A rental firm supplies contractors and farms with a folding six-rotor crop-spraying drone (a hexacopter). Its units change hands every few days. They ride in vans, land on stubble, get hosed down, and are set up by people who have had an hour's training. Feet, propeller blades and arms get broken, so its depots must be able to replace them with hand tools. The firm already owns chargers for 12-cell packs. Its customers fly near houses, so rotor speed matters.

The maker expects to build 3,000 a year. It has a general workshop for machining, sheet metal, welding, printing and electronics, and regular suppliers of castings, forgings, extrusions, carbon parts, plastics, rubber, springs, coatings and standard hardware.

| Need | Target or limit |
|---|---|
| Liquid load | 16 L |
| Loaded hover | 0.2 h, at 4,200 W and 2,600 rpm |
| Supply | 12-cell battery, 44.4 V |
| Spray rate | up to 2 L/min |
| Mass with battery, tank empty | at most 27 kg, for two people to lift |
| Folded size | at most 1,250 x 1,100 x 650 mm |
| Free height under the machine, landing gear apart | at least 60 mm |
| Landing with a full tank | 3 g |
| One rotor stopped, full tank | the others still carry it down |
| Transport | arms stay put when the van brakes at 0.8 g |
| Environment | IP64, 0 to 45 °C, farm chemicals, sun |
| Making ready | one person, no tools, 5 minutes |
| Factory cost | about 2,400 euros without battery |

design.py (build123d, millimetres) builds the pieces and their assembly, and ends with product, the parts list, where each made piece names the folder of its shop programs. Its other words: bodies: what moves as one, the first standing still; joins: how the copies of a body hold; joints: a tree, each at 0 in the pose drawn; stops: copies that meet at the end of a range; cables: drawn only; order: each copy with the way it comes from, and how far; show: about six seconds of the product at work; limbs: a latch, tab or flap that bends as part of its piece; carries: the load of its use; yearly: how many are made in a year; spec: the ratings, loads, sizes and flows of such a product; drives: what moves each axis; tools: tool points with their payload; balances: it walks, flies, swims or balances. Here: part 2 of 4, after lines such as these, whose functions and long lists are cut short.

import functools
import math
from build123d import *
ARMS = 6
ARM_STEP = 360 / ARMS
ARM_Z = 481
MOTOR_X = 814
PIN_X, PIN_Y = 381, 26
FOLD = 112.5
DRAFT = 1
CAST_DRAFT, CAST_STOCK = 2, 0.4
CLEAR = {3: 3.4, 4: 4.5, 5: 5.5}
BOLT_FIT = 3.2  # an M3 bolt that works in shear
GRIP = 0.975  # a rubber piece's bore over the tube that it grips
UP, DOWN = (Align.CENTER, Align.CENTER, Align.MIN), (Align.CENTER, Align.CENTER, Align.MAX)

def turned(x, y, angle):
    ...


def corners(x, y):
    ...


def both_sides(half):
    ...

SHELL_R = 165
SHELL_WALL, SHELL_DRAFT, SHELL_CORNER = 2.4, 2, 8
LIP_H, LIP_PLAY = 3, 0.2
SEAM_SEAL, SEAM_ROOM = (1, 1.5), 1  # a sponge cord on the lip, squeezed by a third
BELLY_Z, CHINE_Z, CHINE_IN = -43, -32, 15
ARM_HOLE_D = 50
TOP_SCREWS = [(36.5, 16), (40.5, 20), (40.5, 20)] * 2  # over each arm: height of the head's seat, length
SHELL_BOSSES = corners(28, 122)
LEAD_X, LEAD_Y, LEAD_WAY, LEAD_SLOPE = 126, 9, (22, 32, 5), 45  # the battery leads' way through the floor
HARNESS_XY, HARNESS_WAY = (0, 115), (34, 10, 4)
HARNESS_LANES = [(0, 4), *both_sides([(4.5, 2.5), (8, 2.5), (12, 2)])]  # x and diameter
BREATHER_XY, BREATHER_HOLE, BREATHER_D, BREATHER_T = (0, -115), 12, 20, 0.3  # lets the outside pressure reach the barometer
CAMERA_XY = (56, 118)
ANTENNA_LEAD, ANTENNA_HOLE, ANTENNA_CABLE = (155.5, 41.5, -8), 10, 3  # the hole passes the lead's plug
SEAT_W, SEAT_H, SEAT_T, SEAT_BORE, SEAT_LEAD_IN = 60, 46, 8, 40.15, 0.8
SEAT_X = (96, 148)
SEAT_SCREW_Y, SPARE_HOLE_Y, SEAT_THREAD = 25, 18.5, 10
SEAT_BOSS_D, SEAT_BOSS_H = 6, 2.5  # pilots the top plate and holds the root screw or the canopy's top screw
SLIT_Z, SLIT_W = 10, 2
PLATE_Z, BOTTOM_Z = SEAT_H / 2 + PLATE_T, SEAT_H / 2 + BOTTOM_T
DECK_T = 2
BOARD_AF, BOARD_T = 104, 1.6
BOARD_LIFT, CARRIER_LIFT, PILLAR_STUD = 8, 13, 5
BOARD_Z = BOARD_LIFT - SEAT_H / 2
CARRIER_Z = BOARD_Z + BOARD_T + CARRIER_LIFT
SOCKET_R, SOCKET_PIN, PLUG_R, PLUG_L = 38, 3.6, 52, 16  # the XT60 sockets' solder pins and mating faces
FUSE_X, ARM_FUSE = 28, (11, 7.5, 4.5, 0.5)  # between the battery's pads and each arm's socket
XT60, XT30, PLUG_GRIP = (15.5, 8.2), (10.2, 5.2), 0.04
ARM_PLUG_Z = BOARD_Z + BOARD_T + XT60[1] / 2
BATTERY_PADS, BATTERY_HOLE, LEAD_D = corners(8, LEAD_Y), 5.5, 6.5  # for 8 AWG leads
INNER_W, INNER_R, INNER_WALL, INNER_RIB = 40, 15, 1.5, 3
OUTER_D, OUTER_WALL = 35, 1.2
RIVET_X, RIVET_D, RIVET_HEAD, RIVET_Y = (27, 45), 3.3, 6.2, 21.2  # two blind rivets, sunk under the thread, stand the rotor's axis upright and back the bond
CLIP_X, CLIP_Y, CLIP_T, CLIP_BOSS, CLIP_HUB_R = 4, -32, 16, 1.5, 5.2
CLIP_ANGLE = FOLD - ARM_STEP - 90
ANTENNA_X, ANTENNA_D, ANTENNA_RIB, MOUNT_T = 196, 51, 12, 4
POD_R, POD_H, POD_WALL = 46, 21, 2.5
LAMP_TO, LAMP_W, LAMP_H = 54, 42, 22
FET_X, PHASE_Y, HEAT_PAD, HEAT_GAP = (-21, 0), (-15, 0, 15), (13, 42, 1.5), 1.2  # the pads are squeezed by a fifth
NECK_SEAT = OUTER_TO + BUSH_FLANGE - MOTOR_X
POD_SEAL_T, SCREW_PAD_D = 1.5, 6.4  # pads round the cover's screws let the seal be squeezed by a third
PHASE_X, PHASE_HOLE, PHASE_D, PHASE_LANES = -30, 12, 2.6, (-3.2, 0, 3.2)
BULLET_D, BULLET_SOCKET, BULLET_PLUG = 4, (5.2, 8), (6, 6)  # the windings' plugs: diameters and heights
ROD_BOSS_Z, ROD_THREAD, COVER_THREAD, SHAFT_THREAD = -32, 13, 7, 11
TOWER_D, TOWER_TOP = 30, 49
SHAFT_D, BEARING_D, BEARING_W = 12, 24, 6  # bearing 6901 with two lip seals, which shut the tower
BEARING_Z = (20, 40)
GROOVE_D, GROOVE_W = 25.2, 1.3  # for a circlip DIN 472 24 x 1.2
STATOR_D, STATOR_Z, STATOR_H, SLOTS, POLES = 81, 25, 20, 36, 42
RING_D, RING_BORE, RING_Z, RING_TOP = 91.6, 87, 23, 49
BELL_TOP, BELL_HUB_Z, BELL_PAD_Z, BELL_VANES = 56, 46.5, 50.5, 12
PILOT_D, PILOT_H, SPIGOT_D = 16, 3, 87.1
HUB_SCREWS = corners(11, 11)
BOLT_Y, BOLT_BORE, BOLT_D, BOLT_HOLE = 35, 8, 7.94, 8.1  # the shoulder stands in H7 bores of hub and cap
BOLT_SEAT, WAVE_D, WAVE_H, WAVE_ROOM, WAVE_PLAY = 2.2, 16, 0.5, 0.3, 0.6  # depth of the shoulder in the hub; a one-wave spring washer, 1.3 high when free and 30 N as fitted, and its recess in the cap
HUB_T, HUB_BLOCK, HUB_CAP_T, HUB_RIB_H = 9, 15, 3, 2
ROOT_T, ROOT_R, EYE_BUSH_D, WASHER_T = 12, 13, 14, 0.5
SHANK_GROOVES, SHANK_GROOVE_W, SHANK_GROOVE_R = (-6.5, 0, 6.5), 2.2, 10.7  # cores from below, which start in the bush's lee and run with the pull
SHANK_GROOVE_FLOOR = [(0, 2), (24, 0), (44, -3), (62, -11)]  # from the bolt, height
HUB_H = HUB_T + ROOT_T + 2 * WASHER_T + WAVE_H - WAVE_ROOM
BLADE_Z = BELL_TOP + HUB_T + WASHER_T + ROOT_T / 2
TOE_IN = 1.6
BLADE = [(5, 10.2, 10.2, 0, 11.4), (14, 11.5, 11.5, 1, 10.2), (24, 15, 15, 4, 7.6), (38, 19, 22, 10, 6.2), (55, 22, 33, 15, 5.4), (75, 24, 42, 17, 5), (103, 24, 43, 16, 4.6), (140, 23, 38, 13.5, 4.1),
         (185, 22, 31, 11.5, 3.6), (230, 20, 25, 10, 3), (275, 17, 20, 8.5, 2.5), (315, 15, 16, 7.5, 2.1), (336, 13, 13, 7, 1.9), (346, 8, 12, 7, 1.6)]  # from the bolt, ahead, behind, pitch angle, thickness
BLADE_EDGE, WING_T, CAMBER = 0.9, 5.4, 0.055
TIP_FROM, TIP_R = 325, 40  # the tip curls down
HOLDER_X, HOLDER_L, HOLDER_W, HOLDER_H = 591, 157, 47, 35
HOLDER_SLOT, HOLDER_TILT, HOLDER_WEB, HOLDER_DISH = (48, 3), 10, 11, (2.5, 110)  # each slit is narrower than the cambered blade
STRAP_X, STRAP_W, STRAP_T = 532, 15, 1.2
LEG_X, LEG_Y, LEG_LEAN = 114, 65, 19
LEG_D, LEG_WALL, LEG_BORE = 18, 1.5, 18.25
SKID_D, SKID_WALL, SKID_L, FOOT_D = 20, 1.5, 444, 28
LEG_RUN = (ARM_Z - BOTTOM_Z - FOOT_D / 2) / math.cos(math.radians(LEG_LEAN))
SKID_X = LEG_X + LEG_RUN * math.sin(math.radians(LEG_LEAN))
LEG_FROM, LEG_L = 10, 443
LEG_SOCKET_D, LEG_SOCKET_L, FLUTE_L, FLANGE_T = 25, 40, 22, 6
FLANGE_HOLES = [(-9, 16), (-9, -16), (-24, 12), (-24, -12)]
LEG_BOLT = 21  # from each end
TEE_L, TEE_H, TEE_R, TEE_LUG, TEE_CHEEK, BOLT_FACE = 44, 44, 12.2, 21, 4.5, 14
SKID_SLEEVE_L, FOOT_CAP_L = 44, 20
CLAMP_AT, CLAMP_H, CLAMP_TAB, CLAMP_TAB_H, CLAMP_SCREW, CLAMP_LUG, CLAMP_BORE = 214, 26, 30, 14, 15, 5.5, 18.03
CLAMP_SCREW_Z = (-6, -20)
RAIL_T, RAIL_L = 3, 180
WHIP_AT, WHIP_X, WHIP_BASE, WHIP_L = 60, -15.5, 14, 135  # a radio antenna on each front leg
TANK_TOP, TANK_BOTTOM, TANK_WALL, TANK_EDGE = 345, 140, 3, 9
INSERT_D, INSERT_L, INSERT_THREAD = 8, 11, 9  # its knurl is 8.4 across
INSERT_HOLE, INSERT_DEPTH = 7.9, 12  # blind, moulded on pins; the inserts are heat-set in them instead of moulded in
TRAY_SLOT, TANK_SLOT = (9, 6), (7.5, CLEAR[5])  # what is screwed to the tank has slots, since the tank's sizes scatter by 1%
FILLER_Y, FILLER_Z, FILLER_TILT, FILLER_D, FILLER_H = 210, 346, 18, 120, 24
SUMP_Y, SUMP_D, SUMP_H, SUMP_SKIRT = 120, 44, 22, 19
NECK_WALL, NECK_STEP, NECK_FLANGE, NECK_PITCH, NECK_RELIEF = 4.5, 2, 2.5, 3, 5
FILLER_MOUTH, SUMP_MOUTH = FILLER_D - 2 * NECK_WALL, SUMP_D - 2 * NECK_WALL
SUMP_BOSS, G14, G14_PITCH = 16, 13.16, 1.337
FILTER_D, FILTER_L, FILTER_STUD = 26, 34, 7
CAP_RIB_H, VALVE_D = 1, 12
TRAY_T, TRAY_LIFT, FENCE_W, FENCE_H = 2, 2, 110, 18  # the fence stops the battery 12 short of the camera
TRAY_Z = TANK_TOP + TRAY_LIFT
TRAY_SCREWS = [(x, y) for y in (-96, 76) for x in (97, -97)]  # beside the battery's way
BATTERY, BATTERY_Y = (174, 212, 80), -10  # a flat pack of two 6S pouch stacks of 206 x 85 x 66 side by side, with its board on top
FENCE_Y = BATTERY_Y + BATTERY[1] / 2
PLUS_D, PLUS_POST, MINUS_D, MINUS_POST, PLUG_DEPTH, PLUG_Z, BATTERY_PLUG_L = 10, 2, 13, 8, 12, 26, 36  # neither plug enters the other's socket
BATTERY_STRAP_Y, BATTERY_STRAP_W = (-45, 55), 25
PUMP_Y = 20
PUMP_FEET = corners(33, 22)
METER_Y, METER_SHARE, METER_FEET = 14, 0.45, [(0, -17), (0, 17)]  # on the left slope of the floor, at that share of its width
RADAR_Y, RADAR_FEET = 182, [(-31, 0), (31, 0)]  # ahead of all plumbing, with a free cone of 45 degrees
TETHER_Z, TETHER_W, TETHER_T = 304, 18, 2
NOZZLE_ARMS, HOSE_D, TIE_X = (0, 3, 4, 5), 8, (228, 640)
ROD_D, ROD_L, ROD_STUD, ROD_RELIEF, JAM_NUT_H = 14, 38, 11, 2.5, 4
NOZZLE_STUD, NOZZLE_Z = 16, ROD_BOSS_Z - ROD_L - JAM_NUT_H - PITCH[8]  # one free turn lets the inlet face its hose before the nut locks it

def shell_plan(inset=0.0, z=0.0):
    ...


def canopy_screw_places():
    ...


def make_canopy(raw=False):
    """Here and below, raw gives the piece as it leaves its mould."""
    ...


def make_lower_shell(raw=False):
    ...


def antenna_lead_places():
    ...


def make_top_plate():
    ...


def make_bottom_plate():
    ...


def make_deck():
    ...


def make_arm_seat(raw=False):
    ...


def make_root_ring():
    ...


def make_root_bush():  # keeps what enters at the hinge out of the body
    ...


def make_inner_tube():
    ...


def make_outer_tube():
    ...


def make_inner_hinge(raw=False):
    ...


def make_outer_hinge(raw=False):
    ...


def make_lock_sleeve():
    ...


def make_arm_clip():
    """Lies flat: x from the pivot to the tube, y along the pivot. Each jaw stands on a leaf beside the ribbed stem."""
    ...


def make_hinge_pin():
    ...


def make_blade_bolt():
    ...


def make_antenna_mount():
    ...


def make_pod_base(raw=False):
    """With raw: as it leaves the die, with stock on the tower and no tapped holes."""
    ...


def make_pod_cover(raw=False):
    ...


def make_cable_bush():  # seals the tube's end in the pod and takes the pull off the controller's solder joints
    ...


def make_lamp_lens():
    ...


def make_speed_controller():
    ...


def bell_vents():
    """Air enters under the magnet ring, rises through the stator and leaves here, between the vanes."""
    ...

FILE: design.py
def make_rotor_bell(raw=False):
    """z = 0 on the propeller seat. With raw: as it leaves the die, with stock in the bore and on the ring's seat."""
    rim, hub, pad = RING_TOP - BELL_TOP, BELL_HUB_Z - BELL_TOP, BELL_PAD_Z - BELL_TOP
    foot = hub - 0.5
    r, spigot = SHAFT_D / 2, SPIGOT_D / 2
    if raw:
        bore, seat = [(r - 0.8, 0), (r - 0.3, hub - CAST_STOCK), (7.8, hub - CAST_STOCK)], [(spigot + 0.3, foot), (spigot + 0.5, rim - 2 * CAST_STOCK), (RING_D / 2, rim - 2 * CAST_STOCK)]
    else:
        bore, seat = [(r, 0), (r, hub), (7.8, hub)], [(spigot - 0.5, foot), (spigot, hub), (spigot, rim), (RING_D / 2, rim)]
    with BuildPart() as bell:
        with BuildSketch(Plane.XZ):
            Polygon(*bore, (8.2, pad), (19.5, pad), (22, -2.2), (40, -4.4), (41.2, -5.4), (41.5, foot), *seat, (RING_D / 2 - 0.05, -3), (44.8, -2.3), (22, 0), align=None)
        revolve(axis=Axis.Z)
        with BuildPart(mode=Mode.PRIVATE) as vane:  # fan vanes over the windings
            with BuildSketch(Plane.XZ):
                Polygon((19, pad + 0.4), (41.6, rim), (41.6, -4), (19, -1), align=None)
            extrude(amount=0.8, both=True)
        with PolarLocations(0, BELL_VANES):
            add(vane.part)
        add(bell_vents(), mode=Mode.SUBTRACT)
        if not raw:
            with Locations(*HUB_SCREWS):
                Hole(1.5)
    return bell.part


SHAFT_L = BELL_TOP - BEARING_Z[0] - 0.4  # ends inside the lower bearing, so that the end screw clamps the rings
SHAFT_PROFILE = [(SHAFT_D / 2 - 0.5, -SHAFT_L), (SHAFT_D / 2, 0.5 - SHAFT_L), (SHAFT_D / 2, -9.5), (SHAFT_D / 2 + 0.02, -9), (SHAFT_D / 2 + 0.02, 0), (PILOT_D / 2 - 0.02, 0), (PILOT_D / 2 - 0.02, PILOT_H)]


def make_motor_shaft():
    with BuildPart() as shaft:
        with BuildSketch(Plane.XZ):
            Polygon((0, -SHAFT_L), *SHAFT_PROFILE, (0, PILOT_H), align=None)
        revolve(axis=Axis.Z)
        with Locations((0, 0, -SHAFT_L)):
            Hole(2.5, SHAFT_THREAD)
    return shaft.part


def ring(bore, outside, height):
    with BuildPart() as part:
        with BuildSketch():
            Circle(outside / 2)
            Circle(bore / 2, mode=Mode.SUBTRACT)
        extrude(amount=height)
    return part.part


SPACER_L = BEARING_Z[1] - BEARING_Z[0] - BEARING_W
OUTER_SPACER, INNER_SPACER = (21, BEARING_D - 0.1, SPACER_L), (SHAFT_D + 0.2, 15, SPACER_L)


def make_outer_spacer():
    return ring(*OUTER_SPACER)


def make_inner_spacer():
    return ring(*INNER_SPACER)


# ---------------------------------------------------------------- propellers

def hub_outline():
    with BuildSketch() as outline:
        Polygon(*both_sides([(7, -30), (16, -HUB_BLOCK + 1), (16, HUB_BLOCK - 1), (7, 30)]), align=None)
        with Locations((0, BOLT_Y), (0, -BOLT_Y)):
            Circle(11)
        fillet(outline.vertices().filter_by(lambda v: abs(v.Y) < 32), 7)
    return outline.sketch


def make_hub():
    with BuildPart() as hub:
        extrude(hub_outline(), HUB_H)
        with BuildSketch(Plane.XY.offset(HUB_T)):
            with Locations((0, HUB_BLOCK + 20), (0, -HUB_BLOCK - 20)):
                Rectangle(40, 40)
        extrude(amount=HUB_H, mode=Mode.SUBTRACT)
        Hole(PILOT_D / 2)
        with Locations(*HUB_SCREWS):
            Hole(CLEAR[3] / 2)
        with Locations((0, BOLT_Y, HUB_T), (0, -BOLT_Y, HUB_T)):
            CounterBoreHole(2.5, BOLT_BORE / 2, BOLT_SEAT)
    return hub.part


HUB_RIB = (46, 9)


def make_hub_cap():
    with BuildPart() as cap:
        extrude(hub_outline(), HUB_CAP_T)
        with BuildSketch(Plane.XY.offset(HUB_CAP_T)):
            SlotOverall(*HUB_RIB, rotation=90)
        extrude(amount=HUB_RIB_H)
        with Locations(*HUB_SCREWS):
            Hole(CLEAR[3] / 2)
        with Locations((0, BOLT_Y), (0, -BOLT_Y)):
            Hole(BOLT_BORE / 2)
            Cylinder((WAVE_D + WAVE_PLAY) / 2, WAVE_ROOM, align=UP, mode=Mode.SUBTRACT)
    return cap.part


def blade_planes(hand):
    """Each section's plane: x along the chord toward the leading edge, y up. hand: 1 turns anticlockwise, -1 clockwise."""
    return [Plane((s, 0, math.sqrt(TIP_R ** 2 - max(s - TIP_FROM, 0) ** 2) - TIP_R), x_dir=(0, hand * math.cos(math.radians(angle)), math.sin(math.radians(angle))), z_dir=(hand, 0, 0))
            for s, _, _, angle, _ in BLADE]


def blade_camber(s, ahead, behind):
    """Where the section's crest lies on the chord, and the edges' height from its middle: the shank is a lens, the wing is hollow below."""
    chord = ahead + behind
    return ahead - 0.42 * chord, -CAMBER * chord * min((s - BLADE[0][0]) / 60, 1)


def shank_grooves(grow=0.0):
    end = SHANK_GROOVE_FLOOR[-1][0]
    with BuildPart() as grooves:
        with BuildSketch(Plane.XY.offset(-ROOT_T)):
            with Locations(*[(math.sqrt(SHANK_GROOVE_R ** 2 - y * y) - grow, y) for y in SHANK_GROOVES]):
                SlotOverall(end, SHANK_GROOVE_W + 2 * grow, align=(Align.MIN, Align.CENTER))
        extrude(amount=1.5 * ROOT_T, taper=DRAFT)
        with BuildSketch(Plane.XZ):
            Polygon((0, -2 * ROOT_T), (end, -2 * ROOT_T), *[(x, z + grow) for x, z in reversed(SHANK_GROOVE_FLOOR)], align=None)
        extrude(amount=end, both=True, mode=Mode.INTERSECT)
    return grooves.part


@functools.cache
def make_blade_ccw():
    with BuildPart() as blade:
        for plane, (s, ahead, behind, _, thick) in zip(blade_planes(1), BLADE):
            crest, low = blade_camber(s, ahead, behind)
            edge = BLADE_EDGE + 1.5 * max(thick - WING_T, 0)  # the edges swell until the shank is as full as the eye
            with BuildSketch(plane):
                with BuildLine():
                    upper = Spline((ahead, low + edge / 2), (crest, thick / 2), (-behind, low + edge / 2))
                    lower = Spline((-behind, low - edge / 2), (crest, -thick / 2), (ahead, low - edge / 2))
                    SagittaArc(upper @ 1, lower @ 0, -edge / 7)
                    SagittaArc(lower @ 1, upper @ 0, -edge / 7)
                make_face()
        loft()
        with BuildSketch():  # the eye is an unbroken ring round its bush, with a pad for the gate
            Circle(ROOT_R)
            Rectangle(ROOT_R + 0.1, 4, align=(Align.MAX, Align.CENTER))
        extrude(amount=ROOT_T / 2, both=True, taper=0.6)
        Hole(EYE_BUSH_D / 2, ROOT_T)
        add(shank_grooves(), mode=Mode.SUBTRACT)
    return blade.part


def make_blade_cw():
    with BuildPart() as blade:
        mirror(make_blade_ccw(), about=Plane.XZ)
    return blade.part


def make_blade_holder():
    """Lies on its side: the blades pass along z."""
    depth, radius = HOLDER_DISH
    with BuildPart() as holder:
        with BuildSketch():
            RectangleRounded(HOLDER_L, HOLDER_H, 1.5)
        extrude(amount=HOLDER_W / 2, both=True, taper=DRAFT)
        with BuildSketch():
            with GridLocations(HOLDER_SLOT[0] + HOLDER_WEB, 1, 2, 1):
                SlotOverall(*HOLDER_SLOT, rotation=-HOLDER_TILT)
        extrude(amount=HOLDER_W / 2, both=True, mode=Mode.SUBTRACT)
        with GridLocations(HOLDER_L + 2 * (radius - depth), 1, 2, 1):
            Cylinder(radius, 2 * HOLDER_H, rotation=(90, 0, 0), mode=Mode.SUBTRACT)
    return holder.part


# ---------------------------------------------------------------- landing gear

FLANGE_PLANE = Plane.XY.rotated((0, LEG_LEAN, 0))


def make_leg_socket(raw=False):
    """z up the leg; the flange lies under the bottom plate."""
    with BuildPart() as socket:
        with BuildPart():
            with BuildSketch(Plane.XY.offset(12)):
                with Locations((-8, 0)):
                    RectangleRounded(44, 44, 8)
            extrude(amount=-26, taper=DRAFT)
            split(bisect_by=FLANGE_PLANE.offset(-FLANGE_T))
        with BuildSketch(Plane.XY.offset(6)):
            Circle(LEG_SOCKET_D / 2 + 0.4)
        extrude(amount=-LEG_SOCKET_L - 6, taper=DRAFT)
        split(bisect_by=FLANGE_PLANE, keep=Keep.BOTTOM)
        with BuildSketch(Plane.XY.offset(-LEG_SOCKET_L)):  # flutes
            with PolarLocations(LEG_SOCKET_D / 2 + 1.4, 6):
                Circle(2.5)
        extrude(amount=FLUTE_L, taper=DRAFT, mode=Mode.SUBTRACT)
        with BuildSketch(Plane.XY.offset(-LEG_SOCKET_L)):
            Circle(LEG_D / 2 - 0.3 if raw else LEG_BORE / 2)
        extrude(amount=LEG_SOCKET_L - LEG_FROM, taper=1.5 if raw else 0, mode=Mode.SUBTRACT)
        with BuildSketch(Plane.XY.offset(-LEG_FROM)):
            Circle(LEG_D / 2 - LEG_WALL)
        extrude(amount=20, taper=CAST_DRAFT, mode=Mode.SUBTRACT)
        if not raw:
            with Locations((0, 0, -LEG_FROM)):
                Cone(LEG_BORE / 2, 0, 0.3 * LEG_BORE, align=UP, mode=Mode.SUBTRACT)
            with Locations(FLANGE_PLANE), Locations(*FLANGE_HOLES):
                Hole(2, FLANGE_T)
            with Locations(Plane.XZ.location * Pos(0, -LEG_FROM - LEG_BOLT, 0)):
                Hole(BOLT_FIT / 2, BOLT_FACE)
    return socket.part


def make_leg():
    with BuildPart() as leg:
        add(ring(LEG_D - 2 * LEG_WALL, LEG_D, LEG_L))
        with Locations(Plane.XZ), Locations((0, LEG_BOLT), (0, LEG_L - LEG_BOLT)):
            Hole(BOLT_FIT / 2, BOLT_FACE)
    return leg.part


def make_skid():
    with BuildPart() as skid:
        with BuildSketch(Plane.XZ):
            Circle(SKID_D / 2)
            Circle(SKID_D / 2 - SKID_WALL, mode=Mode.SUBTRACT)
        extrude(amount=SKID_L / 2, both=True)
    return skid.part


TEE_SEAT = LEG_RUN - LEG_FROM - LEG_L
TEE_PINCH = [(16.5, y) for y in (-12, 12)]


def make_skid_tee(raw=False):
    """z up the leg, y along the skid, which a slit clamps."""
    with BuildPart() as tee:
        Cylinder(SKID_D / 2 + 3, TEE_L, rotation=(90, 0, 0))
        Cylinder(TEE_R, TEE_H, align=UP)
        with BuildSketch(Plane.YZ.offset(SKID_D / 2 + 1)):
            RectangleRounded(TEE_L - 6, 2 * TEE_CHEEK + 0.04, 1)
        extrude(amount=TEE_LUG - SKID_D / 2 - 1, taper=0.5)
        Cylinder(SKID_D / 2 + 0.02, TEE_L, rotation=(90, 0, 0), mode=Mode.SUBTRACT)
        chamfer(tee.edges(Select.LAST).filter_by(GeomType.CIRCLE), 0.6)
        Box(TEE_LUG, TEE_L, SLIT_W, align=(Align.MIN, Align.CENTER, Align.CENTER), mode=Mode.SUBTRACT)
        with BuildSketch(Plane.XY.offset(TEE_H)):
            Circle(LEG_D / 2 + 0.32)
        extrude(amount=TEE_SEAT - TEE_H, taper=0.5, mode=Mode.SUBTRACT)
        if not raw:
            with Locations(Plane.XZ.location * Pos(0, TEE_SEAT + LEG_BOLT, 0)):
                Hole(BOLT_FIT / 2, BOLT_FACE)
            with Locations(*TEE_PINCH):
                Hole(CLEAR[3] / 2, TEE_CHEEK + 1)
    return tee.part


def make_skid_sleeve():
    with BuildPart() as sleeve:
        add(ring(GRIP * SKID_D, FOOT_D, SKID_SLEEVE_L))
        chamfer(sleeve.edges().filter_by(GeomType.CIRCLE).group_by(SortBy.RADIUS)[-1], 1.5)
        with Locations(*[(0, 0, SKID_SLEEVE_L * i / 5) for i in range(1, 5)]):
            Torus(FOOT_D / 2 + 0.5, 1.5, mode=Mode.SUBTRACT)
    return sleeve.part


def make_foot_cap():
    """z = 0 at the skid's end."""
    with BuildPart() as cap:
        with BuildSketch(Plane.XZ) as section:
            Polygon((0, 0), (GRIP * SKID_D / 2, 0), (GRIP * SKID_D / 2, -FOOT_CAP_L), (FOOT_D / 2 - 1, -FOOT_CAP_L), (FOOT_D / 2 - 1.5, 4), (0, 4), align=None)
            fillet(section.vertices().group_by(Axis.Y)[-1].sort_by(Axis.X)[-1], 4)
        revolve(axis=Axis.Z)
    return cap.part


def make_tank_clamp(raw=False):
    middle = Plane.XY.offset(-CLAMP_H / 2)
    shapes = [(Circle(LEG_D / 2 + 3), 0, 1), (Rectangle(CLAMP_TAB, 5), -CLAMP_TAB / 2, 1), (Circle(6), -CLAMP_TAB, 1), (RectangleRounded(10, 2 * CLAMP_LUG, 1), CLAMP_SCREW - 1, 1),
              (Circle(CLAMP_BORE / 2 - 0.6), 0, -1), (Circle(2.3), -CLAMP_TAB, -1), (Rectangle(16, SLIT_W), CLAMP_SCREW, -1)]  # collar, tab, eye, lug; bore, hole, slit
    with BuildPart() as clamp:
        for shape, x, solid in shapes:
            extrude(middle * Pos(x, 0) * shape, CLAMP_H / 2, both=True, taper=solid * DRAFT, mode=Mode.ADD if solid > 0 else Mode.SUBTRACT)
        with BuildSketch(Plane.XZ):  # below the eye, the tab runs out as a gusset
            Polygon((-2 * CLAMP_TAB, -CLAMP_TAB_H), (-2 * CLAMP_TAB, -CLAMP_H), (-LEG_D / 2 - 3, -CLAMP_H), (7 - CLAMP_TAB, -CLAMP_TAB_H), align=None)
        extrude(amount=LEG_D, both=True, mode=Mode.SUBTRACT)
        if not raw:
            Hole(CLAMP_BORE / 2)
            with Locations((-CLAMP_TAB, 0)):
                Hole(CLEAR[5] / 2)
            with Locations(Plane.XZ.offset(CLAMP_LUG)), Locations(*[(CLAMP_SCREW, z) for z in CLAMP_SCREW_Z]):
                CounterBoreHole(1.5, CLEAR[3] / 2, CLAMP_LUG, 2 * CLAMP_LUG)
    return clamp.part


SPLITTER_X, SPLITTER_SCREWS = -4, (-20, 20)


def make_tank_rail():
    with BuildPart() as rail:
        with BuildSketch() as outline:
            with Locations((-CLAMP_TAB + 5, 0)):
                Rectangle(26, RAIL_L)
            with Locations((-5, 0)):
                Rectangle(26, 2 * LEG_Y - 28)
            fillet(outline.vertices(), 4)
            with Locations((SPLITTER_X, 0)):
                SlotOverall(28, 14, rotation=90, mode=Mode.SUBTRACT)
            with Locations((-CLAMP_TAB, LEG_Y), (-CLAMP_TAB, -LEG_Y)):
                SlotOverall(*TANK_SLOT, rotation=90, mode=Mode.SUBTRACT)
            with Locations(*[(SPLITTER_X, y) for y in SPLITTER_SCREWS]):
                Circle(CLEAR[3] / 2, mode=Mode.SUBTRACT)
        extrude(amount=RAIL_T)
    return rail.part


# ---------------------------------------------------------------- tank and spray gear

def leg_place(x, y):
    """At the top of a leg: z up the leg, x outward."""
    return Pos(x, y, ARM_Z - BOTTOM_Z) * Rot(0, 0, 0 if x > 0 else 180) * Rot(0, -LEG_LEAN, 0)


FILLER = Pos(0, FILLER_Y, FILLER_Z) * Rot(-FILLER_TILT, 0, 0)
SUMP = Pos(0, SUMP_Y, TANK_BOTTOM) * Rot(180, 0, 0)
LEDGE = RAIL_T - CLAMP_AT  # the ledges lie on the rails
LEDGE_OUT, LEDGE_IN = [(leg_place(LEG_X, 0) * Pos(-u, 0, LEDGE)).position for u in (13, 48)]
KEEL, BILGE = Vector(60, 0, TANK_BOTTOM - 2), Vector(LEDGE_IN.X - 5, 0, 170)
CREST, BROW = [(FILLER * Pos(0, v, 0)).position for v in (-FILLER_D / 2 - 12, FILLER_D / 2 + 14)]
PUMP, RADAR = [Pos(0, y, TANK_BOTTOM) * Rot(180, 0, 0) for y in (PUMP_Y, RADAR_Y)]
METER = Pos(0, METER_Y) * Rot(0, 0, 180) * Plane(KEEL + (BILGE - KEEL) * METER_SHARE, x_dir=(0, 1, 0), z_dir=Vector(0, 1, 0).cross(BILGE - KEEL)).location
TETHER_END = Pos(0, BROW.Y, TETHER_Z) * Rot(-90, 0, 0)


def insert_places():
    """On the tank's skin, facing out: battery plate, rails, pump, flow meter, radar, the cap's tether."""
    return [*[Pos(x, y, TANK_TOP) for x, y in TRAY_SCREWS], *[leg_place(x, y) * Pos(-CLAMP_TAB, 0, LEDGE) * Rot(180, 0, 0) for x, y in corners(LEG_X, LEG_Y)],
            *[place * Pos(foot) for place, feet in ((PUMP, PUMP_FEET), (METER, METER_FEET), (RADAR, RADAR_FEET)) for foot in feet], TETHER_END]


@functools.cache
def tank_body(wall=0.0):
    """16 L; with a wall, the room inside. The origin is the floor under the drone's centre."""
    shoulder = (leg_place(LEG_X, 0) * Pos(-13, 0, -135)).position
    front = both_sides([*[(p.X, p.Z) for p in (KEEL, BILGE, LEDGE_IN, LEDGE_OUT, shoulder)], (45, 392)])
    side = [(-54, TANK_BOTTOM), (205, TANK_BOTTOM), (212, 225), (BROW.Y, 290), (BROW.Y, BROW.Z), (CREST.Y, CREST.Z), (108, TANK_TOP), (-150, TANK_TOP)]  # the rear wall's slope
    with BuildPart() as body:
        with BuildSketch(Plane.XZ):
            Polygon(*front, align=None)
        extrude(amount=300, both=True)
        with BuildSketch(Plane.YZ):
            Polygon(*side, align=None)
        extrude(amount=200, both=True, mode=Mode.INTERSECT)
        for z, rear in ((TANK_BOTTOM - 5, -54), (400, -177)):
            with BuildSketch(Plane.XY.offset(z)):
                Polygon(*both_sides([(75, rear), (185, rear + 34), (185, 115), (40, 285)]), align=None)
        loft(ruled=True, mode=Mode.INTERSECT)
        fillet(body.edges(), TANK_EDGE)
        if wall:
            add(body.part.solid().offset_3d(None, -wall), mode=Mode.REPLACE)
    return body.part


def tank_skin():
    """What the mould and the loose pins that are bolted to it leave free."""
    with BuildPart() as skin:
        add(tank_body())
        with Locations(*insert_places()):
            Cylinder(INSERT_HOLE / 2, 2 * INSERT_DEPTH, mode=Mode.SUBTRACT)
    return skin.part


def make_tank(raw=False):
    with BuildPart() as tank:
        add(tank_skin())
        with BuildPart(mode=Mode.PRIVATE) as boss:  # the wall runs unbroken over each insert
            Cylinder(INSERT_HOLE / 2 + TANK_WALL, INSERT_DEPTH + TANK_WALL, align=DOWN)
            fillet(boss.edges().sort_by(Axis.Z)[0], TANK_WALL)
        with BuildPart(mode=Mode.SUBTRACT):
            add(tank_body(TANK_WALL))
            with Locations(*insert_places()):
                add(boss.part, mode=Mode.SUBTRACT)
        if not raw:
            for place, d in ((FILLER, FILLER_D), (SUMP, SUMP_D)):
                with Locations(place):
                    Hole(d / 2 - NECK_STEP - 0.03, 2 * TANK_WALL)  # the least that a hole saw leaves
    return tank.part


def tank_neck(d, height, raw):
    """Spin-welded to the tank, whose skin lies on z = 0. The thread and its relief are turned."""
    r = d / 2
    seat = [(r + 0.5, NECK_FLANGE), (r + 0.2, height)] if raw else [(r - NECK_STEP, NECK_FLANGE), (r - NECK_STEP, NECK_FLANGE + NECK_RELIEF), (r, NECK_FLANGE + NECK_RELIEF), (r, height)]
    with BuildPart() as neck:
        with BuildSketch(Plane.XZ):
            Polygon((r - NECK_WALL, height), (r - NECK_WALL + 0.5, -TANK_WALL), (r - NECK_STEP - 0.2, -TANK_WALL), (r - NECK_STEP - 0.1, 0), (r + 3, 0), (r + 2.9, NECK_FLANGE), *seat, align=None)
        revolve(axis=Axis.Z)
    return neck.part


def make_filler_neck(raw=False):
    return tank_neck(FILLER_D, FILLER_H, raw)


def make_sump_neck(raw=False):
    return tank_neck(SUMP_D, SUMP_H, raw)


CAP_WALL, GASKET_T, GASKET_SET, GASKET_SEAT = 2.6, 2, 1.7, 1.4


def screw_cap(neck, depth, grips, raw):
    """z = 0 under the crown."""
    r = neck / 2 + CAP_WALL
    with BuildPart() as cap:
        with BuildSketch(Plane.XY.offset(-depth)):
            Circle(r + 0.4)
            with PolarLocations(r - 0.5, grips):
                Circle(2.4)
        extrude(amount=depth, taper=DRAFT)
        with BuildSketch():
            Circle(r)
        extrude(amount=CAP_WALL, taper=35)
        with BuildSketch(Plane.XY.offset(-depth)):
            Circle(neck / 2 - 1.7)
        extrude(amount=depth, taper=DRAFT, mode=Mode.SUBTRACT)
        if not raw:
            with Locations((0, 0, -GASKET_SEAT)):
                Cylinder(neck / 2, depth, align=DOWN, mode=Mode.SUBTRACT)
    return cap.part


def make_filler_cap(raw=False):
    with BuildPart() as cap:
        add(screw_cap(FILLER_D, FILLER_H, 12, raw))
        with BuildSketch(Plane.XY.offset(CAP_WALL)):  # rim, three spokes and the valve's boss
            Circle(FILLER_D / 2)
            Circle(FILLER_D / 2 - 9, mode=Mode.SUBTRACT)
            Circle(20)
            with PolarLocations(35, 3, 90):
                Rectangle(40, TETHER_W + 8)
        extrude(amount=CAP_RIB_H)
        Hole(VALVE_D / 2)
    return cap.part


def make_sump_cap(raw=False):
    with BuildPart() as cap:
        add(screw_cap(SUMP_D, SUMP_SKIRT, 8, raw))
        with BuildSketch(Plane.XY.offset(CAP_WALL)):
            Circle(9.5)
        extrude(amount=SUMP_BOSS - CAP_WALL, taper=DRAFT)
        with BuildSketch(Plane.XY.offset(SUMP_BOSS)):  # G1/4 for the outlet elbow and, from inside, the filter
            Circle(G14 / 2 - 1.0 * raw)
        extrude(amount=-SUMP_BOSS, taper=DRAFT * raw, mode=Mode.SUBTRACT)
    return cap.part


STRAINER_H, STRAINER_RIM = 40, 1.5
FILLER_CAP = FILLER * Pos(0, 0, FILLER_H + STRAINER_RIM + 2 * GASKET_SET)


def make_strainer():
    r = FILLER_MOUTH / 2 - 1
    with BuildPart() as strainer:
        with BuildSketch(Plane.XZ):
            Polygon((0, -STRAINER_H), (r - 5, -STRAINER_H), (r, 0), (FILLER_D / 2 - 1.8, 0), (FILLER_D / 2 - 1.8, STRAINER_RIM), (r - 1.4, STRAINER_RIM), (r - 6.4, STRAINER_RIM - STRAINER_H), (0, STRAINER_RIM - STRAINER_H), align=None)
        revolve(axis=Axis.Z)
        with BuildSketch(Plane.XY.offset(-STRAINER_H)):
            with PolarLocations(26, 18):
                Rectangle(30, 1.4)
        extrude(amount=2, mode=Mode.SUBTRACT)
    return strainer.part


ROD_PROFILE = [(3.2, ROD_STUD), (4, ROD_STUD - 0.8), (4, ROD_RELIEF), (3.1, ROD_RELIEF), (3.1, 0), (ROD_D / 2 - 0.5, 0), (ROD_D / 2, -0.5)]


def make_nozzle_rod():
    with BuildPart() as rod:
        with BuildSketch(Plane.XZ):
            Polygon((0, -ROD_L), (ROD_D / 2, -ROD_L), *reversed(ROD_PROFILE), (0, ROD_STUD), align=None)
        revolve(axis=Axis.Z)
        with Locations((0, 0, -ROD_L)):
            Hole(4, ROD_THREAD)
    return rod.part


def battery_plate_flat(tab_to):
    with BuildSketch() as flat:
        Polygon(*both_sides([(75, -150), (112, -118), (112, 80), (102, FENCE_Y - 6), (FENCE_W / 2, FENCE_Y - 6), (FENCE_W / 2, tab_to)]), align=None)
        fillet(flat.vertices().filter_by(lambda v: abs(v.X) > FENCE_W / 2 + 1), 5)
        with Locations((31, -130), (-31, -130)):
            SlotOverall(30, 6, mode=Mode.SUBTRACT)
        with Locations(*[(x, y) for x, _ in both_sides([(0, 0), (BATTERY[0] / 2 - 12, 0), (BATTERY[0] / 2 + 2, 0)]) for y in BATTERY_STRAP_Y]):
            SlotOverall(BATTERY_STRAP_W + 3, 5, rotation=90, mode=Mode.SUBTRACT)
        for side in (1, -1):  # herringbone of vents
            with Locations((side * 38, BATTERY_Y)), GridLocations(1, 16, 1, 11):
                SlotOverall(52, 4, rotation=-side * 25, mode=Mode.SUBTRACT)
        for x, y in TRAY_SCREWS:
            with Locations((x, y)):
                SlotOverall(*TRAY_SLOT, rotation=math.degrees(math.atan2(y - BATTERY_Y, x)), mode=Mode.SUBTRACT)
    return flat.sketch


def make_battery_plate():
    with BuildPart() as plate:
        extrude(battery_plate_flat(FENCE_Y - TRAY_T), TRAY_T)
        revolve(plate.faces().sort_by(Axis.Y)[-1], Axis((0, FENCE_Y - TRAY_T, 2 * TRAY_T), (1, 0, 0)), 90)
        extrude(plate.faces().sort_by(Axis.Z)[-1], FENCE_H - TRAY_T)
    return plate.part


# ---------------------------------------------------------------- bought parts

@functools.cache
def cap_screw(d, length):
    head, key = {3: (5.5, 2.5), 4: (7, 3), 5: (8.5, 4)}[d]
    with BuildPart() as screw:
        Cylinder(head / 2, d, align=UP)
        Cylinder(d / 2, length, align=DOWN)
        with BuildSketch(Plane.XY.offset(d)):
            RegularPolygon(key / 2, 6, major_radius=False)
        extrude(amount=-0.55 * d, mode=Mode.SUBTRACT)
    return screw.part


@functools.cache
def round_screw(d, length):
    """Button heads, and the pan heads of tapping screws."""
    head, high, key = {2.2: (4.2, 1.8, 1.5), 2.9: (5.5, 2.4, 2), 3: (5.7, 1.65, 2), 5: (9.5, 2.75, 3)}[d]
    with BuildPart() as screw:
        Cone(head / 2, 0.3 * head, high, align=UP)
        Cylinder(d / 2, length, align=DOWN)
        with BuildSketch(Plane.XY.offset(high)):
            RegularPolygon(key / 2, 6, major_radius=False)
        extrude(amount=-0.6 * high, mode=Mode.SUBTRACT)
    return screw.part


@functools.cache
def hex_nut(d, flats, height):
    """Lock nuts and tapped pillars."""
    with BuildPart() as nut:
        with BuildSketch():
            RegularPolygon(flats / 2, 6, major_radius=False)
            Circle(d / 2, mode=Mode.SUBTRACT)
        extrude(amount=height)
    return nut.part


def make_blind_rivet():
    """As set; z = 0 on the countersunk head."""
    r, head, grip = RIVET_D / 2, RIVET_HEAD / 2, RIVET_Y - OUTER_D / 2 + OUTER_WALL + 0.1
    with BuildPart() as rivet:
        with BuildSketch(Plane.XZ):
            Polygon((0.9, 0), (head, 0), (r, (r - head) / math.tan(math.radians(59))), (r, -grip), (r + 0.6, -grip - 0.8), (r, -grip - 2.2), (0.9, -grip - 2.2), align=None)
        revolve(axis=Axis.Z)
    return rivet.part


def make_stud_pillar(height, stud):
    with BuildPart() as pillar:
        with BuildSketch():
            RegularPolygon(2.5, 6, major_radius=False)
        extrude(amount=height)
        Cylinder(1.5, stud, align=DOWN)
        with Locations((0, 0, height)):
            Hole(1.5, 7)
    return pillar.part


def make_tank_insert():
    with BuildPart() as insert:
        Cylinder(INSERT_D / 2, INSERT_L, align=DOWN)
        Hole(2.5, INSERT_THREAD)
    return insert.part


def make_stator():
    with BuildPart() as stator:
        with BuildSketch():
            Circle(STATOR_D / 2)
            with PolarLocations(STATOR_D / 2 - 4, SLOTS, 180 / SLOTS):
                Rectangle(10, 2, mode=Mode.SUBTRACT)
            with PolarLocations(23.5, 6):
                Circle(5, mode=Mode.SUBTRACT)
            Circle(TOWER_D / 2 + 0.02, mode=Mode.SUBTRACT)
        extrude(amount=STATOR_H)
        for z in (-2.5, STATOR_H):  # end turns of the windings
            with Locations((0, 0, z)), PolarLocations(35.5, SLOTS):
                Box(7, 3.4, 2.5, align=UP)
    return stator.part


def make_magnet_ring():
    with BuildPart() as rotor:
        add(ring(RING_BORE, RING_D, RING_TOP - RING_Z))
        with BuildSketch(Plane.XY.offset(STATOR_Z - RING_Z)):
            Circle(RING_BORE / 2 + 0.5)
            Circle(STATOR_D / 2 + 0.5, mode=Mode.SUBTRACT)
            with PolarLocations(RING_BORE / 2, POLES):
                Rectangle(8, 1.2, mode=Mode.SUBTRACT)
        extrude(amount=STATOR_H)
    return rotor.part


def make_pod_seal():
    """Foam tape along one side of the pod's joint, from the cable bush to the lens."""
    way, window = OUTER_D / 2 - OUTER_WALL, LAMP_W / 2 - POD_WALL
    with BuildPart() as seal:
        with BuildSketch():
            for drum, neck, hood, mode in ((POD_R, way + POD_WALL, LAMP_W / 2, Mode.ADD), (POD_R - POD_WALL, way, window, Mode.SUBTRACT)):
                Circle(drum, mode=mode)
                Rectangle(-NECK_SEAT, 2 * neck, align=(Align.MAX, Align.CENTER), mode=mode)
                Rectangle(LAMP_TO, 2 * hood, align=(Align.MIN, Align.CENTER), mode=mode)
            split(bisect_by=Plane.XZ)
        extrude(amount=POD_SEAL_T / 2, both=True)
    return seal.part


def make_phase_socket():
    with BuildPart() as socket:
        Cylinder(BULLET_SOCKET[0] / 2, BULLET_SOCKET[1], align=UP)
        Cylinder(1.3, BOARD_T, align=DOWN)
        with Locations((0, 0, BULLET_SOCKET[1])):
            Hole(BULLET_D / 2, BULLET_SOCKET[1] - 1)
    return socket.part


def make_phase_plug():
    with BuildPart() as plug:
        Cylinder(BULLET_PLUG[0] / 2, BULLET_PLUG[1], align=UP)
        Cylinder((BULLET_D + PLUG_GRIP) / 2, BULLET_SOCKET[1] - 1.5, align=DOWN)
    return plug.part


def make_blade_bush():
    return ring(BOLT_BORE, EYE_BUSH_D, ROOT_T)


def make_circlip():
    with BuildPart() as clip:
        add(ring(21, GROOVE_D, 1.2))
        with Locations((BEARING_D / 2, 0, 0)):
            Box(6, 5, 4, mode=Mode.SUBTRACT)
    return clip.part


STRAP_Y, STRAP_R, BUCKLE_WIRE, BUCKLE_L = 46, 2.8, 1.6, 14
BUCKLE = (STRAP_Y - BUCKLE_L / 2, BLADE_Z + STRAP_R + STRAP_T + 1)


def make_blade_strap():
    """Once round the tube, then over both folded blades."""
    with BuildPart() as strap:
        with BuildSketch(Plane.YZ):
            for grow, mode in ((STRAP_T, Mode.ADD), (0, Mode.SUBTRACT)):
                tube, edge = OUTER_D / 2 - 0.05 + grow, STRAP_R + grow
                lean = math.degrees(math.atan2(STRAP_Y, BLADE_Z) - math.asin((tube - edge) / math.hypot(STRAP_Y, BLADE_Z)))
                low, high = turned(tube, 0, -lean), Vector(STRAP_Y, BLADE_Z) + Vector(turned(edge, 0, -lean))
                with BuildLine():
                    RadiusArc((0, -tube), low, -tube)
                    Line(low, high)
                    RadiusArc(high, (STRAP_Y, BLADE_Z + edge), -edge)
                    Line((STRAP_Y, BLADE_Z + edge), (0, BLADE_Z + edge))
                    mirror(about=Plane.YZ)
                make_face(mode=mode)
            Circle(OUTER_D / 2 + STRAP_T)
            Circle(OUTER_D / 2, mode=Mode.SUBTRACT)
            with Locations(BUCKLE), GridLocations(BUCKLE_L, 1, 2, 1):  # sewn eyes round the buckle's bars
                Circle(BUCKLE_WIRE / 2 + STRAP_T)
                Circle(BUCKLE_WIRE / 2 + 0.05, mode=Mode.SUBTRACT)
        extrude(amount=STRAP_W / 2, both=True)
    return strap.part


def make_buckle():
    with BuildPart() as buckle:
        with BuildSketch(mode=Mode.PRIVATE) as frame:
            RectangleRounded(STRAP_W + 4, BUCKLE_L, 1.9)
        wire = frame.wire()
        with BuildSketch(Plane(wire @ 0, z_dir=wire % 0)):
            Circle(BUCKLE_WIRE / 2)
        sweep(path=wire)
    return buckle.part


def case(length, width, height, corner=3):
    with BuildPart() as box:
        with BuildSketch():
            RectangleRounded(length, width, corner)
        extrude(amount=height)
    return box.part


def make_grommet(length, width, corner, lanes, slope=0):
    """Shuts a way through the shell's floor, whose outside lies on z = 0, and grips each lead. lanes: x, y and diameter."""
    with BuildPart() as grommet:
        add(case(length, width, SHELL_WALL, corner))
        with Locations((0, 0, -1), (0, 0, SHELL_WALL)):
            add(case(length + 1.4, width + 1.4, 1, corner + 0.7))
        for x, y, d in lanes:
            with Locations(Pos(x, y, SHELL_WALL / 2) * Rot(0, -slope, 0)):
                Hole(GRIP * d / 2)
    return grommet.part


def make_breather():
    with BuildPart() as breather:
        Cylinder(BREATHER_D / 2, BREATHER_T, align=UP)
    return breather.part

def make_seam_seal(toward):
    """The length of cord between the two root rings on that side."""
    width, height = SEAM_SEAL
    with BuildPart() as cord:
        extrude(shell_plan(SHELL_WALL - width), height / 2, both=True)
        extrude(shell_plan(SHELL_WALL), height, both=True, mode=Mode.SUBTRACT)
        with PolarLocations(SHELL_R, ARMS):
            Box(10, ARM_HOLE_D - 1, 2 * height, mode=Mode.SUBTRACT)
        add(cord.solids().sort_by(Axis((0, 0, 0), toward))[-1], mode=Mode.REPLACE)
    return cord.part


def make_round_grommet(hole, wall, lead, lanes):
    """Seals leads in a wall whose outside lies on z = 0."""
    with BuildPart() as grommet:
        Cylinder(hole / 2, wall, align=DOWN)
        with Locations((0, 0, 0), (0, 0, -wall - 1)):
            Cylinder(hole / 2 + 0.7, 1, align=UP)
        with Locations(*[(0, y) for y in lanes]):
            Hole(GRIP * lead / 2)
    return grommet.part


def make_module(length, width, height):
    """An avionics unit with a row of sockets in each end."""
    with BuildPart() as module:
        add(case(length, width, height))
        chamfer(module.edges().group_by(Axis.Z)[-1], 1)
        with Locations((length / 2, 0, height / 2), (-length / 2, 0, height / 2)):
            Box(8, width - 10, 6, mode=Mode.SUBTRACT)
    return module.part


def keyed_face(width, height):
    """Two cut corners key an XT housing."""
    with BuildSketch(Plane.YZ) as face:
        Rectangle(width, height)
        chamfer(face.vertices().group_by(Axis.X)[0], 0.3 * height)
    return face.sketch


def make_socket(width, height):
    """The mating face lies on x = 0, and the nose points to +x."""
    with BuildPart() as socket:
        extrude(keyed_face(width, height), -9)
        extrude(keyed_face(width - 2 + PLUG_GRIP, height - 2 + PLUG_GRIP), 7)
    return socket.part


def make_plug(width, height):
    with BuildPart() as plug:
        extrude(keyed_face(width, height), PLUG_L)
        extrude(keyed_face(width - 2, height - 2), 7.5, mode=Mode.SUBTRACT)
    return plug.part


def make_antenna():
    with BuildPart() as puck:
        Cylinder(ANTENNA_D / 2, 13, align=UP)
        fillet(puck.edges().sort_by(Axis.Z)[-1], 5)
        with Locations((0, 0, 13)):
            Torus(17.5, 0.7, mode=Mode.SUBTRACT)
        with Locations((0, ANTENNA_D / 2, 5)):
            Cylinder(3, 8, rotation=(90, 0, 0))
    return puck.part


def make_radio_antenna():
    """Its clamp lies round z, and the whip points to +y."""
    with BuildPart() as whip:
        Cylinder(LEG_D / 2 + 2, 10)
        with Locations((LEG_D / 2 + 4, 0)):
            Box(8, 7, 10)
            Cylinder(2.75, 13, rotation=(90, 0, 0))
        with Locations(Pos(WHIP_X, 0) * Rot(-90, 0, 0)):
            Cylinder(6, 2 * WHIP_BASE)
            Cone(5, 3, WHIP_L, align=UP)
        Hole(LEG_D / 2)
        Box(LEG_D, 1, 10, align=(Align.MIN, Align.CENTER, Align.CENTER), mode=Mode.SUBTRACT)
    return whip.part


def make_battery():
    with BuildPart() as battery:
        add(case(*BATTERY, 6))
        chamfer(battery.edges().filter_by(Plane.XY), 2)
        for y, socket in ((-LEAD_Y, ring(PLUS_POST, PLUS_D, PLUG_DEPTH)), (LEAD_Y, ring(MINUS_POST, MINUS_D, PLUG_DEPTH))):
            with Locations(*battery_ports(y)):
                add(socket, mode=Mode.SUBTRACT)
    return battery.part


def battery_ports(y):
    return [Pos(side * (BATTERY[0] / 2 - PLUG_DEPTH), y - BATTERY_Y, PLUG_Z) * Rot(0, side * 90, 0) for side in (1, -1)]


def make_battery_plug(d, post):
    with BuildPart() as plug:
        Cylinder((d + PLUG_GRIP) / 2, BATTERY_PLUG_L, align=UP)
        chamfer(plug.edges().sort_by(Axis.Z)[-1], 1.5)
        Hole(post / 2, PLUG_DEPTH + 1)
    return plug.part


def make_battery_strap():
    with BuildPart() as strap:
        with BuildSketch(Plane.XZ):
            with Locations((0, (BATTERY[2] + TRAY_T) / 2)):
                RectangleRounded(BATTERY[0] + 3, BATTERY[2] + TRAY_T + 3, 2)
                Rectangle(BATTERY[0], BATTERY[2] + TRAY_T, mode=Mode.SUBTRACT)
        extrude(amount=BATTERY_STRAP_W / 2, both=True)
    return strap.part


PUMP_AXIS, PUMP_PORT = 30, (46, -48)
FOOT_T = 3


def footed(length, width, feet):
    with BuildSketch() as foot:
        RectangleRounded(length, width, 5)
        for x, y in feet:
            with Locations((x, y)):
                SlotOverall(*TANK_SLOT, rotation=math.degrees(math.atan2(y, x)), mode=Mode.SUBTRACT)
    return foot.sketch


def make_pump():
    """Foot on z = 0, motor toward +y."""
    with BuildPart() as pump:
        extrude(footed(80, 60, PUMP_FEET), FOOT_T)
        Box(30, 50, 12, align=UP)
        with Locations((0, 15, PUMP_AXIS)):
            Cylinder(25, 70, rotation=(90, 0, 0))
        with BuildSketch(Plane.XZ.offset(20)):
            with Locations((0, PUMP_AXIS)):
                RectangleRounded(52, 52, 9)
        extrude(amount=44)
        with Locations((0, PUMP_PORT[1], PUMP_AXIS)):
            Cylinder(7, 2 * PUMP_PORT[0], rotation=(0, 90, 0))
            Cylinder(4, 2 * PUMP_PORT[0], rotation=(0, 90, 0), mode=Mode.SUBTRACT)
    return pump.part


METER_AXIS, METER_PORT = 36, 22


def make_flow_meter():
    with BuildPart() as meter:
        extrude(footed(24, 48, METER_FEET), FOOT_T)
        Cylinder(11.5, METER_AXIS + 10, align=UP)
        for r, mode in ((7, Mode.ADD), (3.5, Mode.SUBTRACT)):
            with Locations((0, 0, METER_AXIS)):
                Cylinder(r - 0.5, 2 * METER_PORT, rotation=(0, 90, 0), mode=mode)
            with Locations((METER_PORT, 0, METER_AXIS)):
                Cylinder(r, 2 * METER_PORT, rotation=(90, 0, 0), mode=mode)
    return meter.part


def make_radar():
    with BuildPart() as radar:
        extrude(footed(76, 24, RADAR_FEET), FOOT_T)
        add(case(50, 23, 18))
    return radar.part


TEE_PORTS, TEE_PITCH = (24, 14), 13


def make_hose_tee():
    """A push-in Y with a flange under z = 0: one port down, two up."""
    with BuildPart() as tee:
        Box(13, 48, 8, align=DOWN)
        for r, mode in ((6.2, Mode.ADD), (2.5, Mode.SUBTRACT)):
            Cylinder(r, TEE_PORTS[0], align=DOWN, mode=mode)
            with Locations((0, 0, -4)), GridLocations(1, TEE_PITCH, 1, 2):
                Cylinder(r, TEE_PORTS[1] + 4, align=UP, mode=mode)
        Cylinder(3, 2, align=DOWN)
        with Locations((0, 0, -4)):
            Box(4, TEE_PITCH, 4, mode=Mode.SUBTRACT)
        with Locations(*[(0, y) for y in SPLITTER_SCREWS]):
            Hole(1.5, 6)
    return tee.part


def make_hose_tie(width, corner):
    """Round a tube and the hose under it."""
    with BuildPart() as tie:
        with BuildSketch(Plane.YZ):
            for grow, mode in ((1, Mode.ADD), (0, Mode.SUBTRACT)):
                RectangleRounded(width + 2 * grow, width + 2 * grow, corner + grow, mode=mode) if corner else Circle(width / 2 + grow, mode=mode)
                with Locations((0, -width / 2)):
                    SlotCenterToCenter(HOSE_D, HOSE_D + 0.4 + 2 * grow, rotation=90, mode=mode)
        extrude(amount=1.8, both=True)
    return tie.part


NOZZLE_INLET, NOZZLE_L = (-18, -14), 30
TIP_THREAD, TIP_PITCH, TIP_GRIP = 14, 1.5, 8  # the cap's thread


def make_nozzle_body():
    with BuildPart() as body:
        Cylinder(4, NOZZLE_STUD, align=UP)
        Cylinder(8, NOZZLE_L, align=DOWN)
        Cylinder(TIP_THREAD / 2, NOZZLE_L + TIP_GRIP, align=DOWN)
        with Locations((NOZZLE_INLET[0] / 2, 0, NOZZLE_INLET[1])):
            Cylinder(6.5, -NOZZLE_INLET[0], rotation=(0, 90, 0))
        with Locations((11, 0, NOZZLE_INLET[1])):  # anti-drip valve
            Cylinder(9, 14, rotation=(0, 90, 0))
    return body.part


def make_nozzle_tip():
    with BuildPart() as tip:
        Cylinder(10, 12, align=DOWN)
        Box(4, 28, 10, align=DOWN)
        Cylinder(4, 16, align=DOWN)
        Hole(TIP_THREAD / 2, TIP_GRIP + 1)
        with Locations((0, 0, -16)):
            Box(1, 10, 4, mode=Mode.SUBTRACT)
    return tip.part


def make_outlet_elbow():
    with BuildPart() as elbow:
        Cylinder(G14 / 2, 8, align=DOWN)
        with BuildSketch():
            RegularPolygon(8.5, 6, major_radius=False)
        extrude(amount=5)
        Cylinder(8, 24, align=UP)
        with Locations((12, 0, 15)):
            Cylinder(8.5, 24, rotation=(0, 90, 0))
            Cylinder(4.2, 24, rotation=(0, 90, 0), mode=Mode.SUBTRACT)
        Hole(4, 17)
    return elbow.part


def make_suction_filter():
    """The cage that carries the mesh; its stud points to +z."""
    with BuildPart() as cage:
        Cylinder(FILTER_D / 2, FILTER_L, align=DOWN)
        Cylinder(G14 / 2, FILTER_STUD, align=UP)
        with Locations((0, 0, -FILTER_L / 2)):
            Cylinder(FILTER_D / 2 - 2, FILTER_L - 4, mode=Mode.SUBTRACT)
            with PolarLocations(FILTER_D / 2, 6):
                Box(8, 9, FILTER_L - 4, mode=Mode.SUBTRACT)
        Hole(4, FILTER_STUD)
    return cage.part


def make_vent_valve():
    """Lets air in under its hood and no liquid out; z = 0 under the cap's crown."""
    neck = CAP_WALL + CAP_RIB_H + TETHER_T
    with BuildPart() as valve:
        with BuildSketch(Plane.XZ):
            Polygon((0, -6), (VALVE_D / 2 - 1, -6), (VALVE_D / 2 + 0.5, 0), (VALVE_D / 2, 0), (VALVE_D / 2, neck), (15, neck), (15, neck + 2.5), (13, neck + 4), (0, neck + 4), align=None)
        revolve(axis=Axis.Z)
    return valve.part


def make_tether():
    """From the vent valve, round which the cap turns, to the tank's front."""
    eye = FILLER_CAP * Pos(0, 0, CAP_WALL + CAP_RIB_H + TETHER_T / 2)
    with BuildPart() as tether:
        with BuildLine():
            FilletPolyline(eye.position, (eye * Pos(0, FILLER_D / 2 + 8)).position, *[(0, BROW.Y + TETHER_T / 2, TETHER_Z + z) for z in (TETHER_W / 2, -TETHER_W / 2)], radius=5)
        with BuildSketch(Plane(eye * Rot(90, 0, 0))):
            Rectangle(TETHER_W, TETHER_T)
        sweep()
        with Locations(eye):
            Cylinder(VALVE_D + 1, TETHER_T)
            Hole(VALVE_D / 2 + 0.2, TETHER_T)
        with Locations(TETHER_END):
            Hole(CLEAR[5] / 2, 2 * TETHER_T)
    return tether.part


def make_camera():
    with BuildPart() as camera:
        with BuildSketch():
            RectangleRounded(26, 20, 4)
        extrude(amount=-28)
        with Locations((0, 12, -17)):
            Cylinder(8, 14, rotation=(90, 0, 0))
        with GridLocations(16, 1, 2, 1):
            Hole(1.5, 6)
    return camera.part


# ---------------------------------------------------------------- places

BODY = Pos(0, 0, ARM_Z)
FLIP = Rot(180, 0, 0)
SEAM = BODY * Pos(0, 0, LIP_H + SEAM_ROOM / 2)
ALONG_X = Plane.YZ.location
INNER = [Rot(0, 0, k * ARM_STEP) * BODY for k in range(ARMS)]
OUTER = [arm * Pos(PIN_X, PIN_Y) * Rot(0, 0, FOLD) * Pos(-PIN_X, -PIN_Y) for arm in INNER]
PODS = [arm * Pos(MOTOR_X, 0) for arm in OUTER]
CLIPS = [arm * Pos(PIN_X + CLIP_X, CLIP_Y) for arm in INNER]
CLIP_POSE = Rot(0, 0, CLIP_ANGLE) * Rot(90, 0, 0)
BOLTS = [pod * Pos(0, side * BOLT_Y) for pod in PODS for side in (1, -1)]
BLADES = [bolt * Pos(0, 0, BLADE_Z) * Rot(0, 0, 180 + TOE_IN * (-1) ** i) for i, bolt in enumerate(BOLTS)]
ARM_PLUGS = [arm * Pos(PLUG_R, 0, ARM_PLUG_Z) for arm in INNER]
SMALL_PLUGS = [BODY * Rot(0, 0, angle) * Pos(PLUG_R + 3, 0, BOARD_Z + BOARD_T + XT30[1] / 2) for angle in (90, -90)]
SEATS = [arm * Pos(x, 0) for arm in INNER for x in SEAT_X]
LEGS = [leg_place(x, y) for x, y in corners(LEG_X, LEG_Y)]
TEES = [leg * Pos(0, 0, -LEG_RUN) for leg in LEGS]
WHIPS = [leg * Pos(0, 0, -WHIP_AT) * side for leg, side in zip(LEGS, (Pos(), FLIP))]
RAILS = [leg_place(side * LEG_X, 0) * Pos(0, 0, -CLAMP_AT) for side in (1, -1)]
SKID_ENDS = [Pos(x, y, FOOT_D / 2) * Rot(-math.copysign(90, y), 0, 0) for x, y in corners(SKID_X, SKID_L / 2)]
ANTENNAS = [BODY * Pos(side * ANTENNA_X, 0, INNER_W / 2) for side in (1, -1)]
RODS = [PODS[k] * Pos(0, 0, ROD_BOSS_Z) for k in NOZZLE_ARMS]
TIPS = [PODS[k] * Pos(0, 0, NOZZLE_Z - NOZZLE_L) * Rot(0, 0, 90 - k * ARM_STEP) for k in NOZZLE_ARMS]  # with the arms open, each cap holds its fan across the line of flight
INSERTS = insert_places()
OUTLET = SUMP * Pos(0, 0, SUMP_H + GASKET_SET + SUMP_BOSS)
ELBOW = OUTLET * Rot(0, 0, -35)
SPLITTERS = [rail * Pos(SPLITTER_X, 0) for rail in RAILS]
LENS = Pos(LAMP_TO, 0) * ALONG_X
PACK = Pos(0, BATTERY_Y, TRAY_Z + TRAY_T)
PLUS_PLUGS, MINUS_PLUGS = [[PACK * port for port in battery_ports(y)] for y in (-LEAD_Y, LEAD_Y)]
CAMERA = BODY * Pos(*CAMERA_XY, BELLY_Z)
AVIONICS = [(0, (54, 39, 15)), (-42, (46, 30, 12)), (42, (46, 30, 12))]  # y and size of flight controller, power unit, receiver
PAD_T = 2
MODULES = [BODY * Pos(0, y, CARRIER_Z + DECK_T + PAD_T) for y, _ in AVIONICS]
LEG_BOLTS = [*[(leg * Pos(0, 0, -LEG_FROM - LEG_BOLT), 12.3) for leg in LEGS], *[(tee * Pos(0, 0, TEE_SEAT + LEG_BOLT), TEE_R) for tee in TEES]]

if __name__ == "__main__":
    seat, root_ring, inner_tube, outer_tube, rivet = make_arm_seat(), make_root_ring(), make_inner_tube(), make_outer_tube(), make_blind_rivet()
    inner_hinge, outer_hinge, sleeve, clip, pin = make_inner_hinge(), make_outer_hinge(), make_lock_sleeve(), make_arm_clip(), make_hinge_pin()
    pod_base, pod_cover, lens, controller = make_pod_base(), make_pod_cover(), make_lamp_lens(), make_speed_controller()
    pod_seal, phase_socket, phase_plug = make_pod_seal(), make_phase_socket(), make_phase_plug()
    stator, magnet_ring, bell, shaft, circlip = make_stator(), make_magnet_ring(), make_rotor_bell(), make_motor_shaft(), make_circlip()
    outer_spacer, inner_spacer = make_outer_spacer(), make_inner_spacer()
    outer_ring, inner_ring = ring(15.8, BEARING_D, BEARING_W), ring(SHAFT_D, 15.8, BEARING_W)
    shim, end_washer, blade_washer, wave_washer = ring(12.2, 15.6, 0.5), ring(5.3, 15, 1.2), ring(BOLT_HOLE, 22, WASHER_T), ring(8.4, WAVE_D, WAVE_H)
    thermal_pad, module_pad, eye_bush = case(*HEAT_PAD), case(40, 26, PAD_T), make_blade_bush()
    hub, hub_cap, blade_bolt, blade_ccw, blade_cw = make_hub(), make_hub_cap(), make_blade_bolt(), make_blade_ccw(), make_blade_cw()
    holder, strap, buckle, mount, antenna = make_blade_holder(), make_blade_strap(), make_buckle(), make_antenna_mount(), make_antenna()
    leg_socket, leg, skid, tee, skid_sleeve, foot_cap = make_leg_socket(), make_leg(), make_skid(), make_skid_tee(), make_skid_sleeve(), make_foot_cap()
    tank_clamp, rail, battery_strap, splitter = make_tank_clamp(), make_tank_rail(), make_battery_strap(), make_hose_tee()
    rod, nozzle_body, nozzle_tip = make_nozzle_rod(), make_nozzle_body(), make_nozzle_tip()
    socket, plug, plus_plug, minus_plug = make_socket(*XT60), make_plug(*XT60), make_battery_plug(PLUS_D, PLUS_POST), make_battery_plug(MINUS_D, MINUS_POST)
    pillar, insert, bush = make_stud_pillar(CARRIER_LIFT, PILLAR_STUD), make_tank_insert(), make_cable_bush()
    antenna_grommet, phase_grommet = make_round_grommet(ANTENNA_HOLE, SHELL_WALL, ANTENNA_CABLE, [0]), make_round_grommet(PHASE_HOLE, POD_WALL, PHASE_D, PHASE_LANES)
    filler_gasket = ring(FILLER_MOUTH - 1, FILLER_D - 4, GASKET_T)
    side_seal, lead_grommet = make_seam_seal((2, 1, 0)), make_grommet(*LEAD_WAY, [(0, y, LEAD_D) for y in (-LEAD_Y, LEAD_Y)], LEAD_SLOPE)
    root_bush, whip, plate_spacer, arm_fuse = make_root_bush(), make_radio_antenna(), ring(5.3, 15, TRAY_LIFT), case(*ARM_FUSE)
    assembly = Compound(children=[
        BODY * Pos(0, 0, -BOTTOM_Z) * make_bottom_plate(),  # Bottom plate-1
        BODY * Pos(0, 0, SEAT_H / 2) * make_top_plate(),  # Top plate-1
        BODY * Pos(0, 0, PLATE_Z) * make_deck(),  # Deck-1
        BODY * make_canopy(),  # Canopy-1
        BODY * make_lower_shell(),  # Lower shell-1
        SEAM * make_seam_seal((0, 1, 0)),  # Front seam seal-1
        SEAM * make_seam_seal((0, -1, 0)),  # Rear seam seal-1
        *[SEAM * Rot(0, 0, angle) * side * side_seal for angle in (0, 180) for side in (Pos(), FLIP)],  # Side seam seal
        *[INNER[k] * Pos(LEAD_X, 0, BELLY_Z) * lead_grommet for k in (0, 3)],  # Lead grommet
        BODY * Pos(*HARNESS_XY, BELLY_Z) * make_grommet(*HARNESS_WAY, [(x, 0, d) for x, d in HARNESS_LANES]),  # Harness grommet-1
        BODY * Pos(*BREATHER_XY, BELLY_Z + SHELL_WALL) * make_breather(),  # Breather-1
        *[BODY * place * antenna_grommet for place in antenna_lead_places()],  # Antenna grommet
        *[BODY * place * round_screw(2.2, 8) for place in canopy_screw_places()],  # Canopy screw
        *[INNER[k] * Pos(SEAT_X[1], 0, TOP_SCREWS[k][0]) * round_screw(3, TOP_SCREWS[k][1]) for k in (0, 3)],  # Short top screw
        *[INNER[k] * Pos(SEAT_X[1], 0, TOP_SCREWS[k][0]) * round_screw(3, TOP_SCREWS[k][1]) for k in (1, 2, 4, 5)],  # Long top screw
        *[BODY * Pos(x, y, -SEAT_H / 2) * round_screw(2.9, 13) for x, y in SHELL_BOSSES],  # Shell screw
        *[place * seat for place in SEATS],  # Arm seat
        *[arm * Pos(SEAT_X[0], 0, SEAT_H / 2 + SEAT_BOSS_H) * round_screw(3, 8) for arm in INNER],  # Root screw
        *[place * Pos(0, y, -BOTTOM_Z) * FLIP * cap_screw(4, 12) for place in SEATS for y in (-SEAT_SCREW_Y, SEAT_SCREW_Y)],  # Lower seat screw
        *[place * Pos(0, -SEAT_SCREW_Y, PLATE_Z) * cap_screw(4, 10) for place in SEATS],  # Upper seat screw
        *[place * Pos(0, SEAT_SCREW_Y, PLATE_Z) * cap_screw(4, 25) for place in SEATS],  # Seat clamp screw
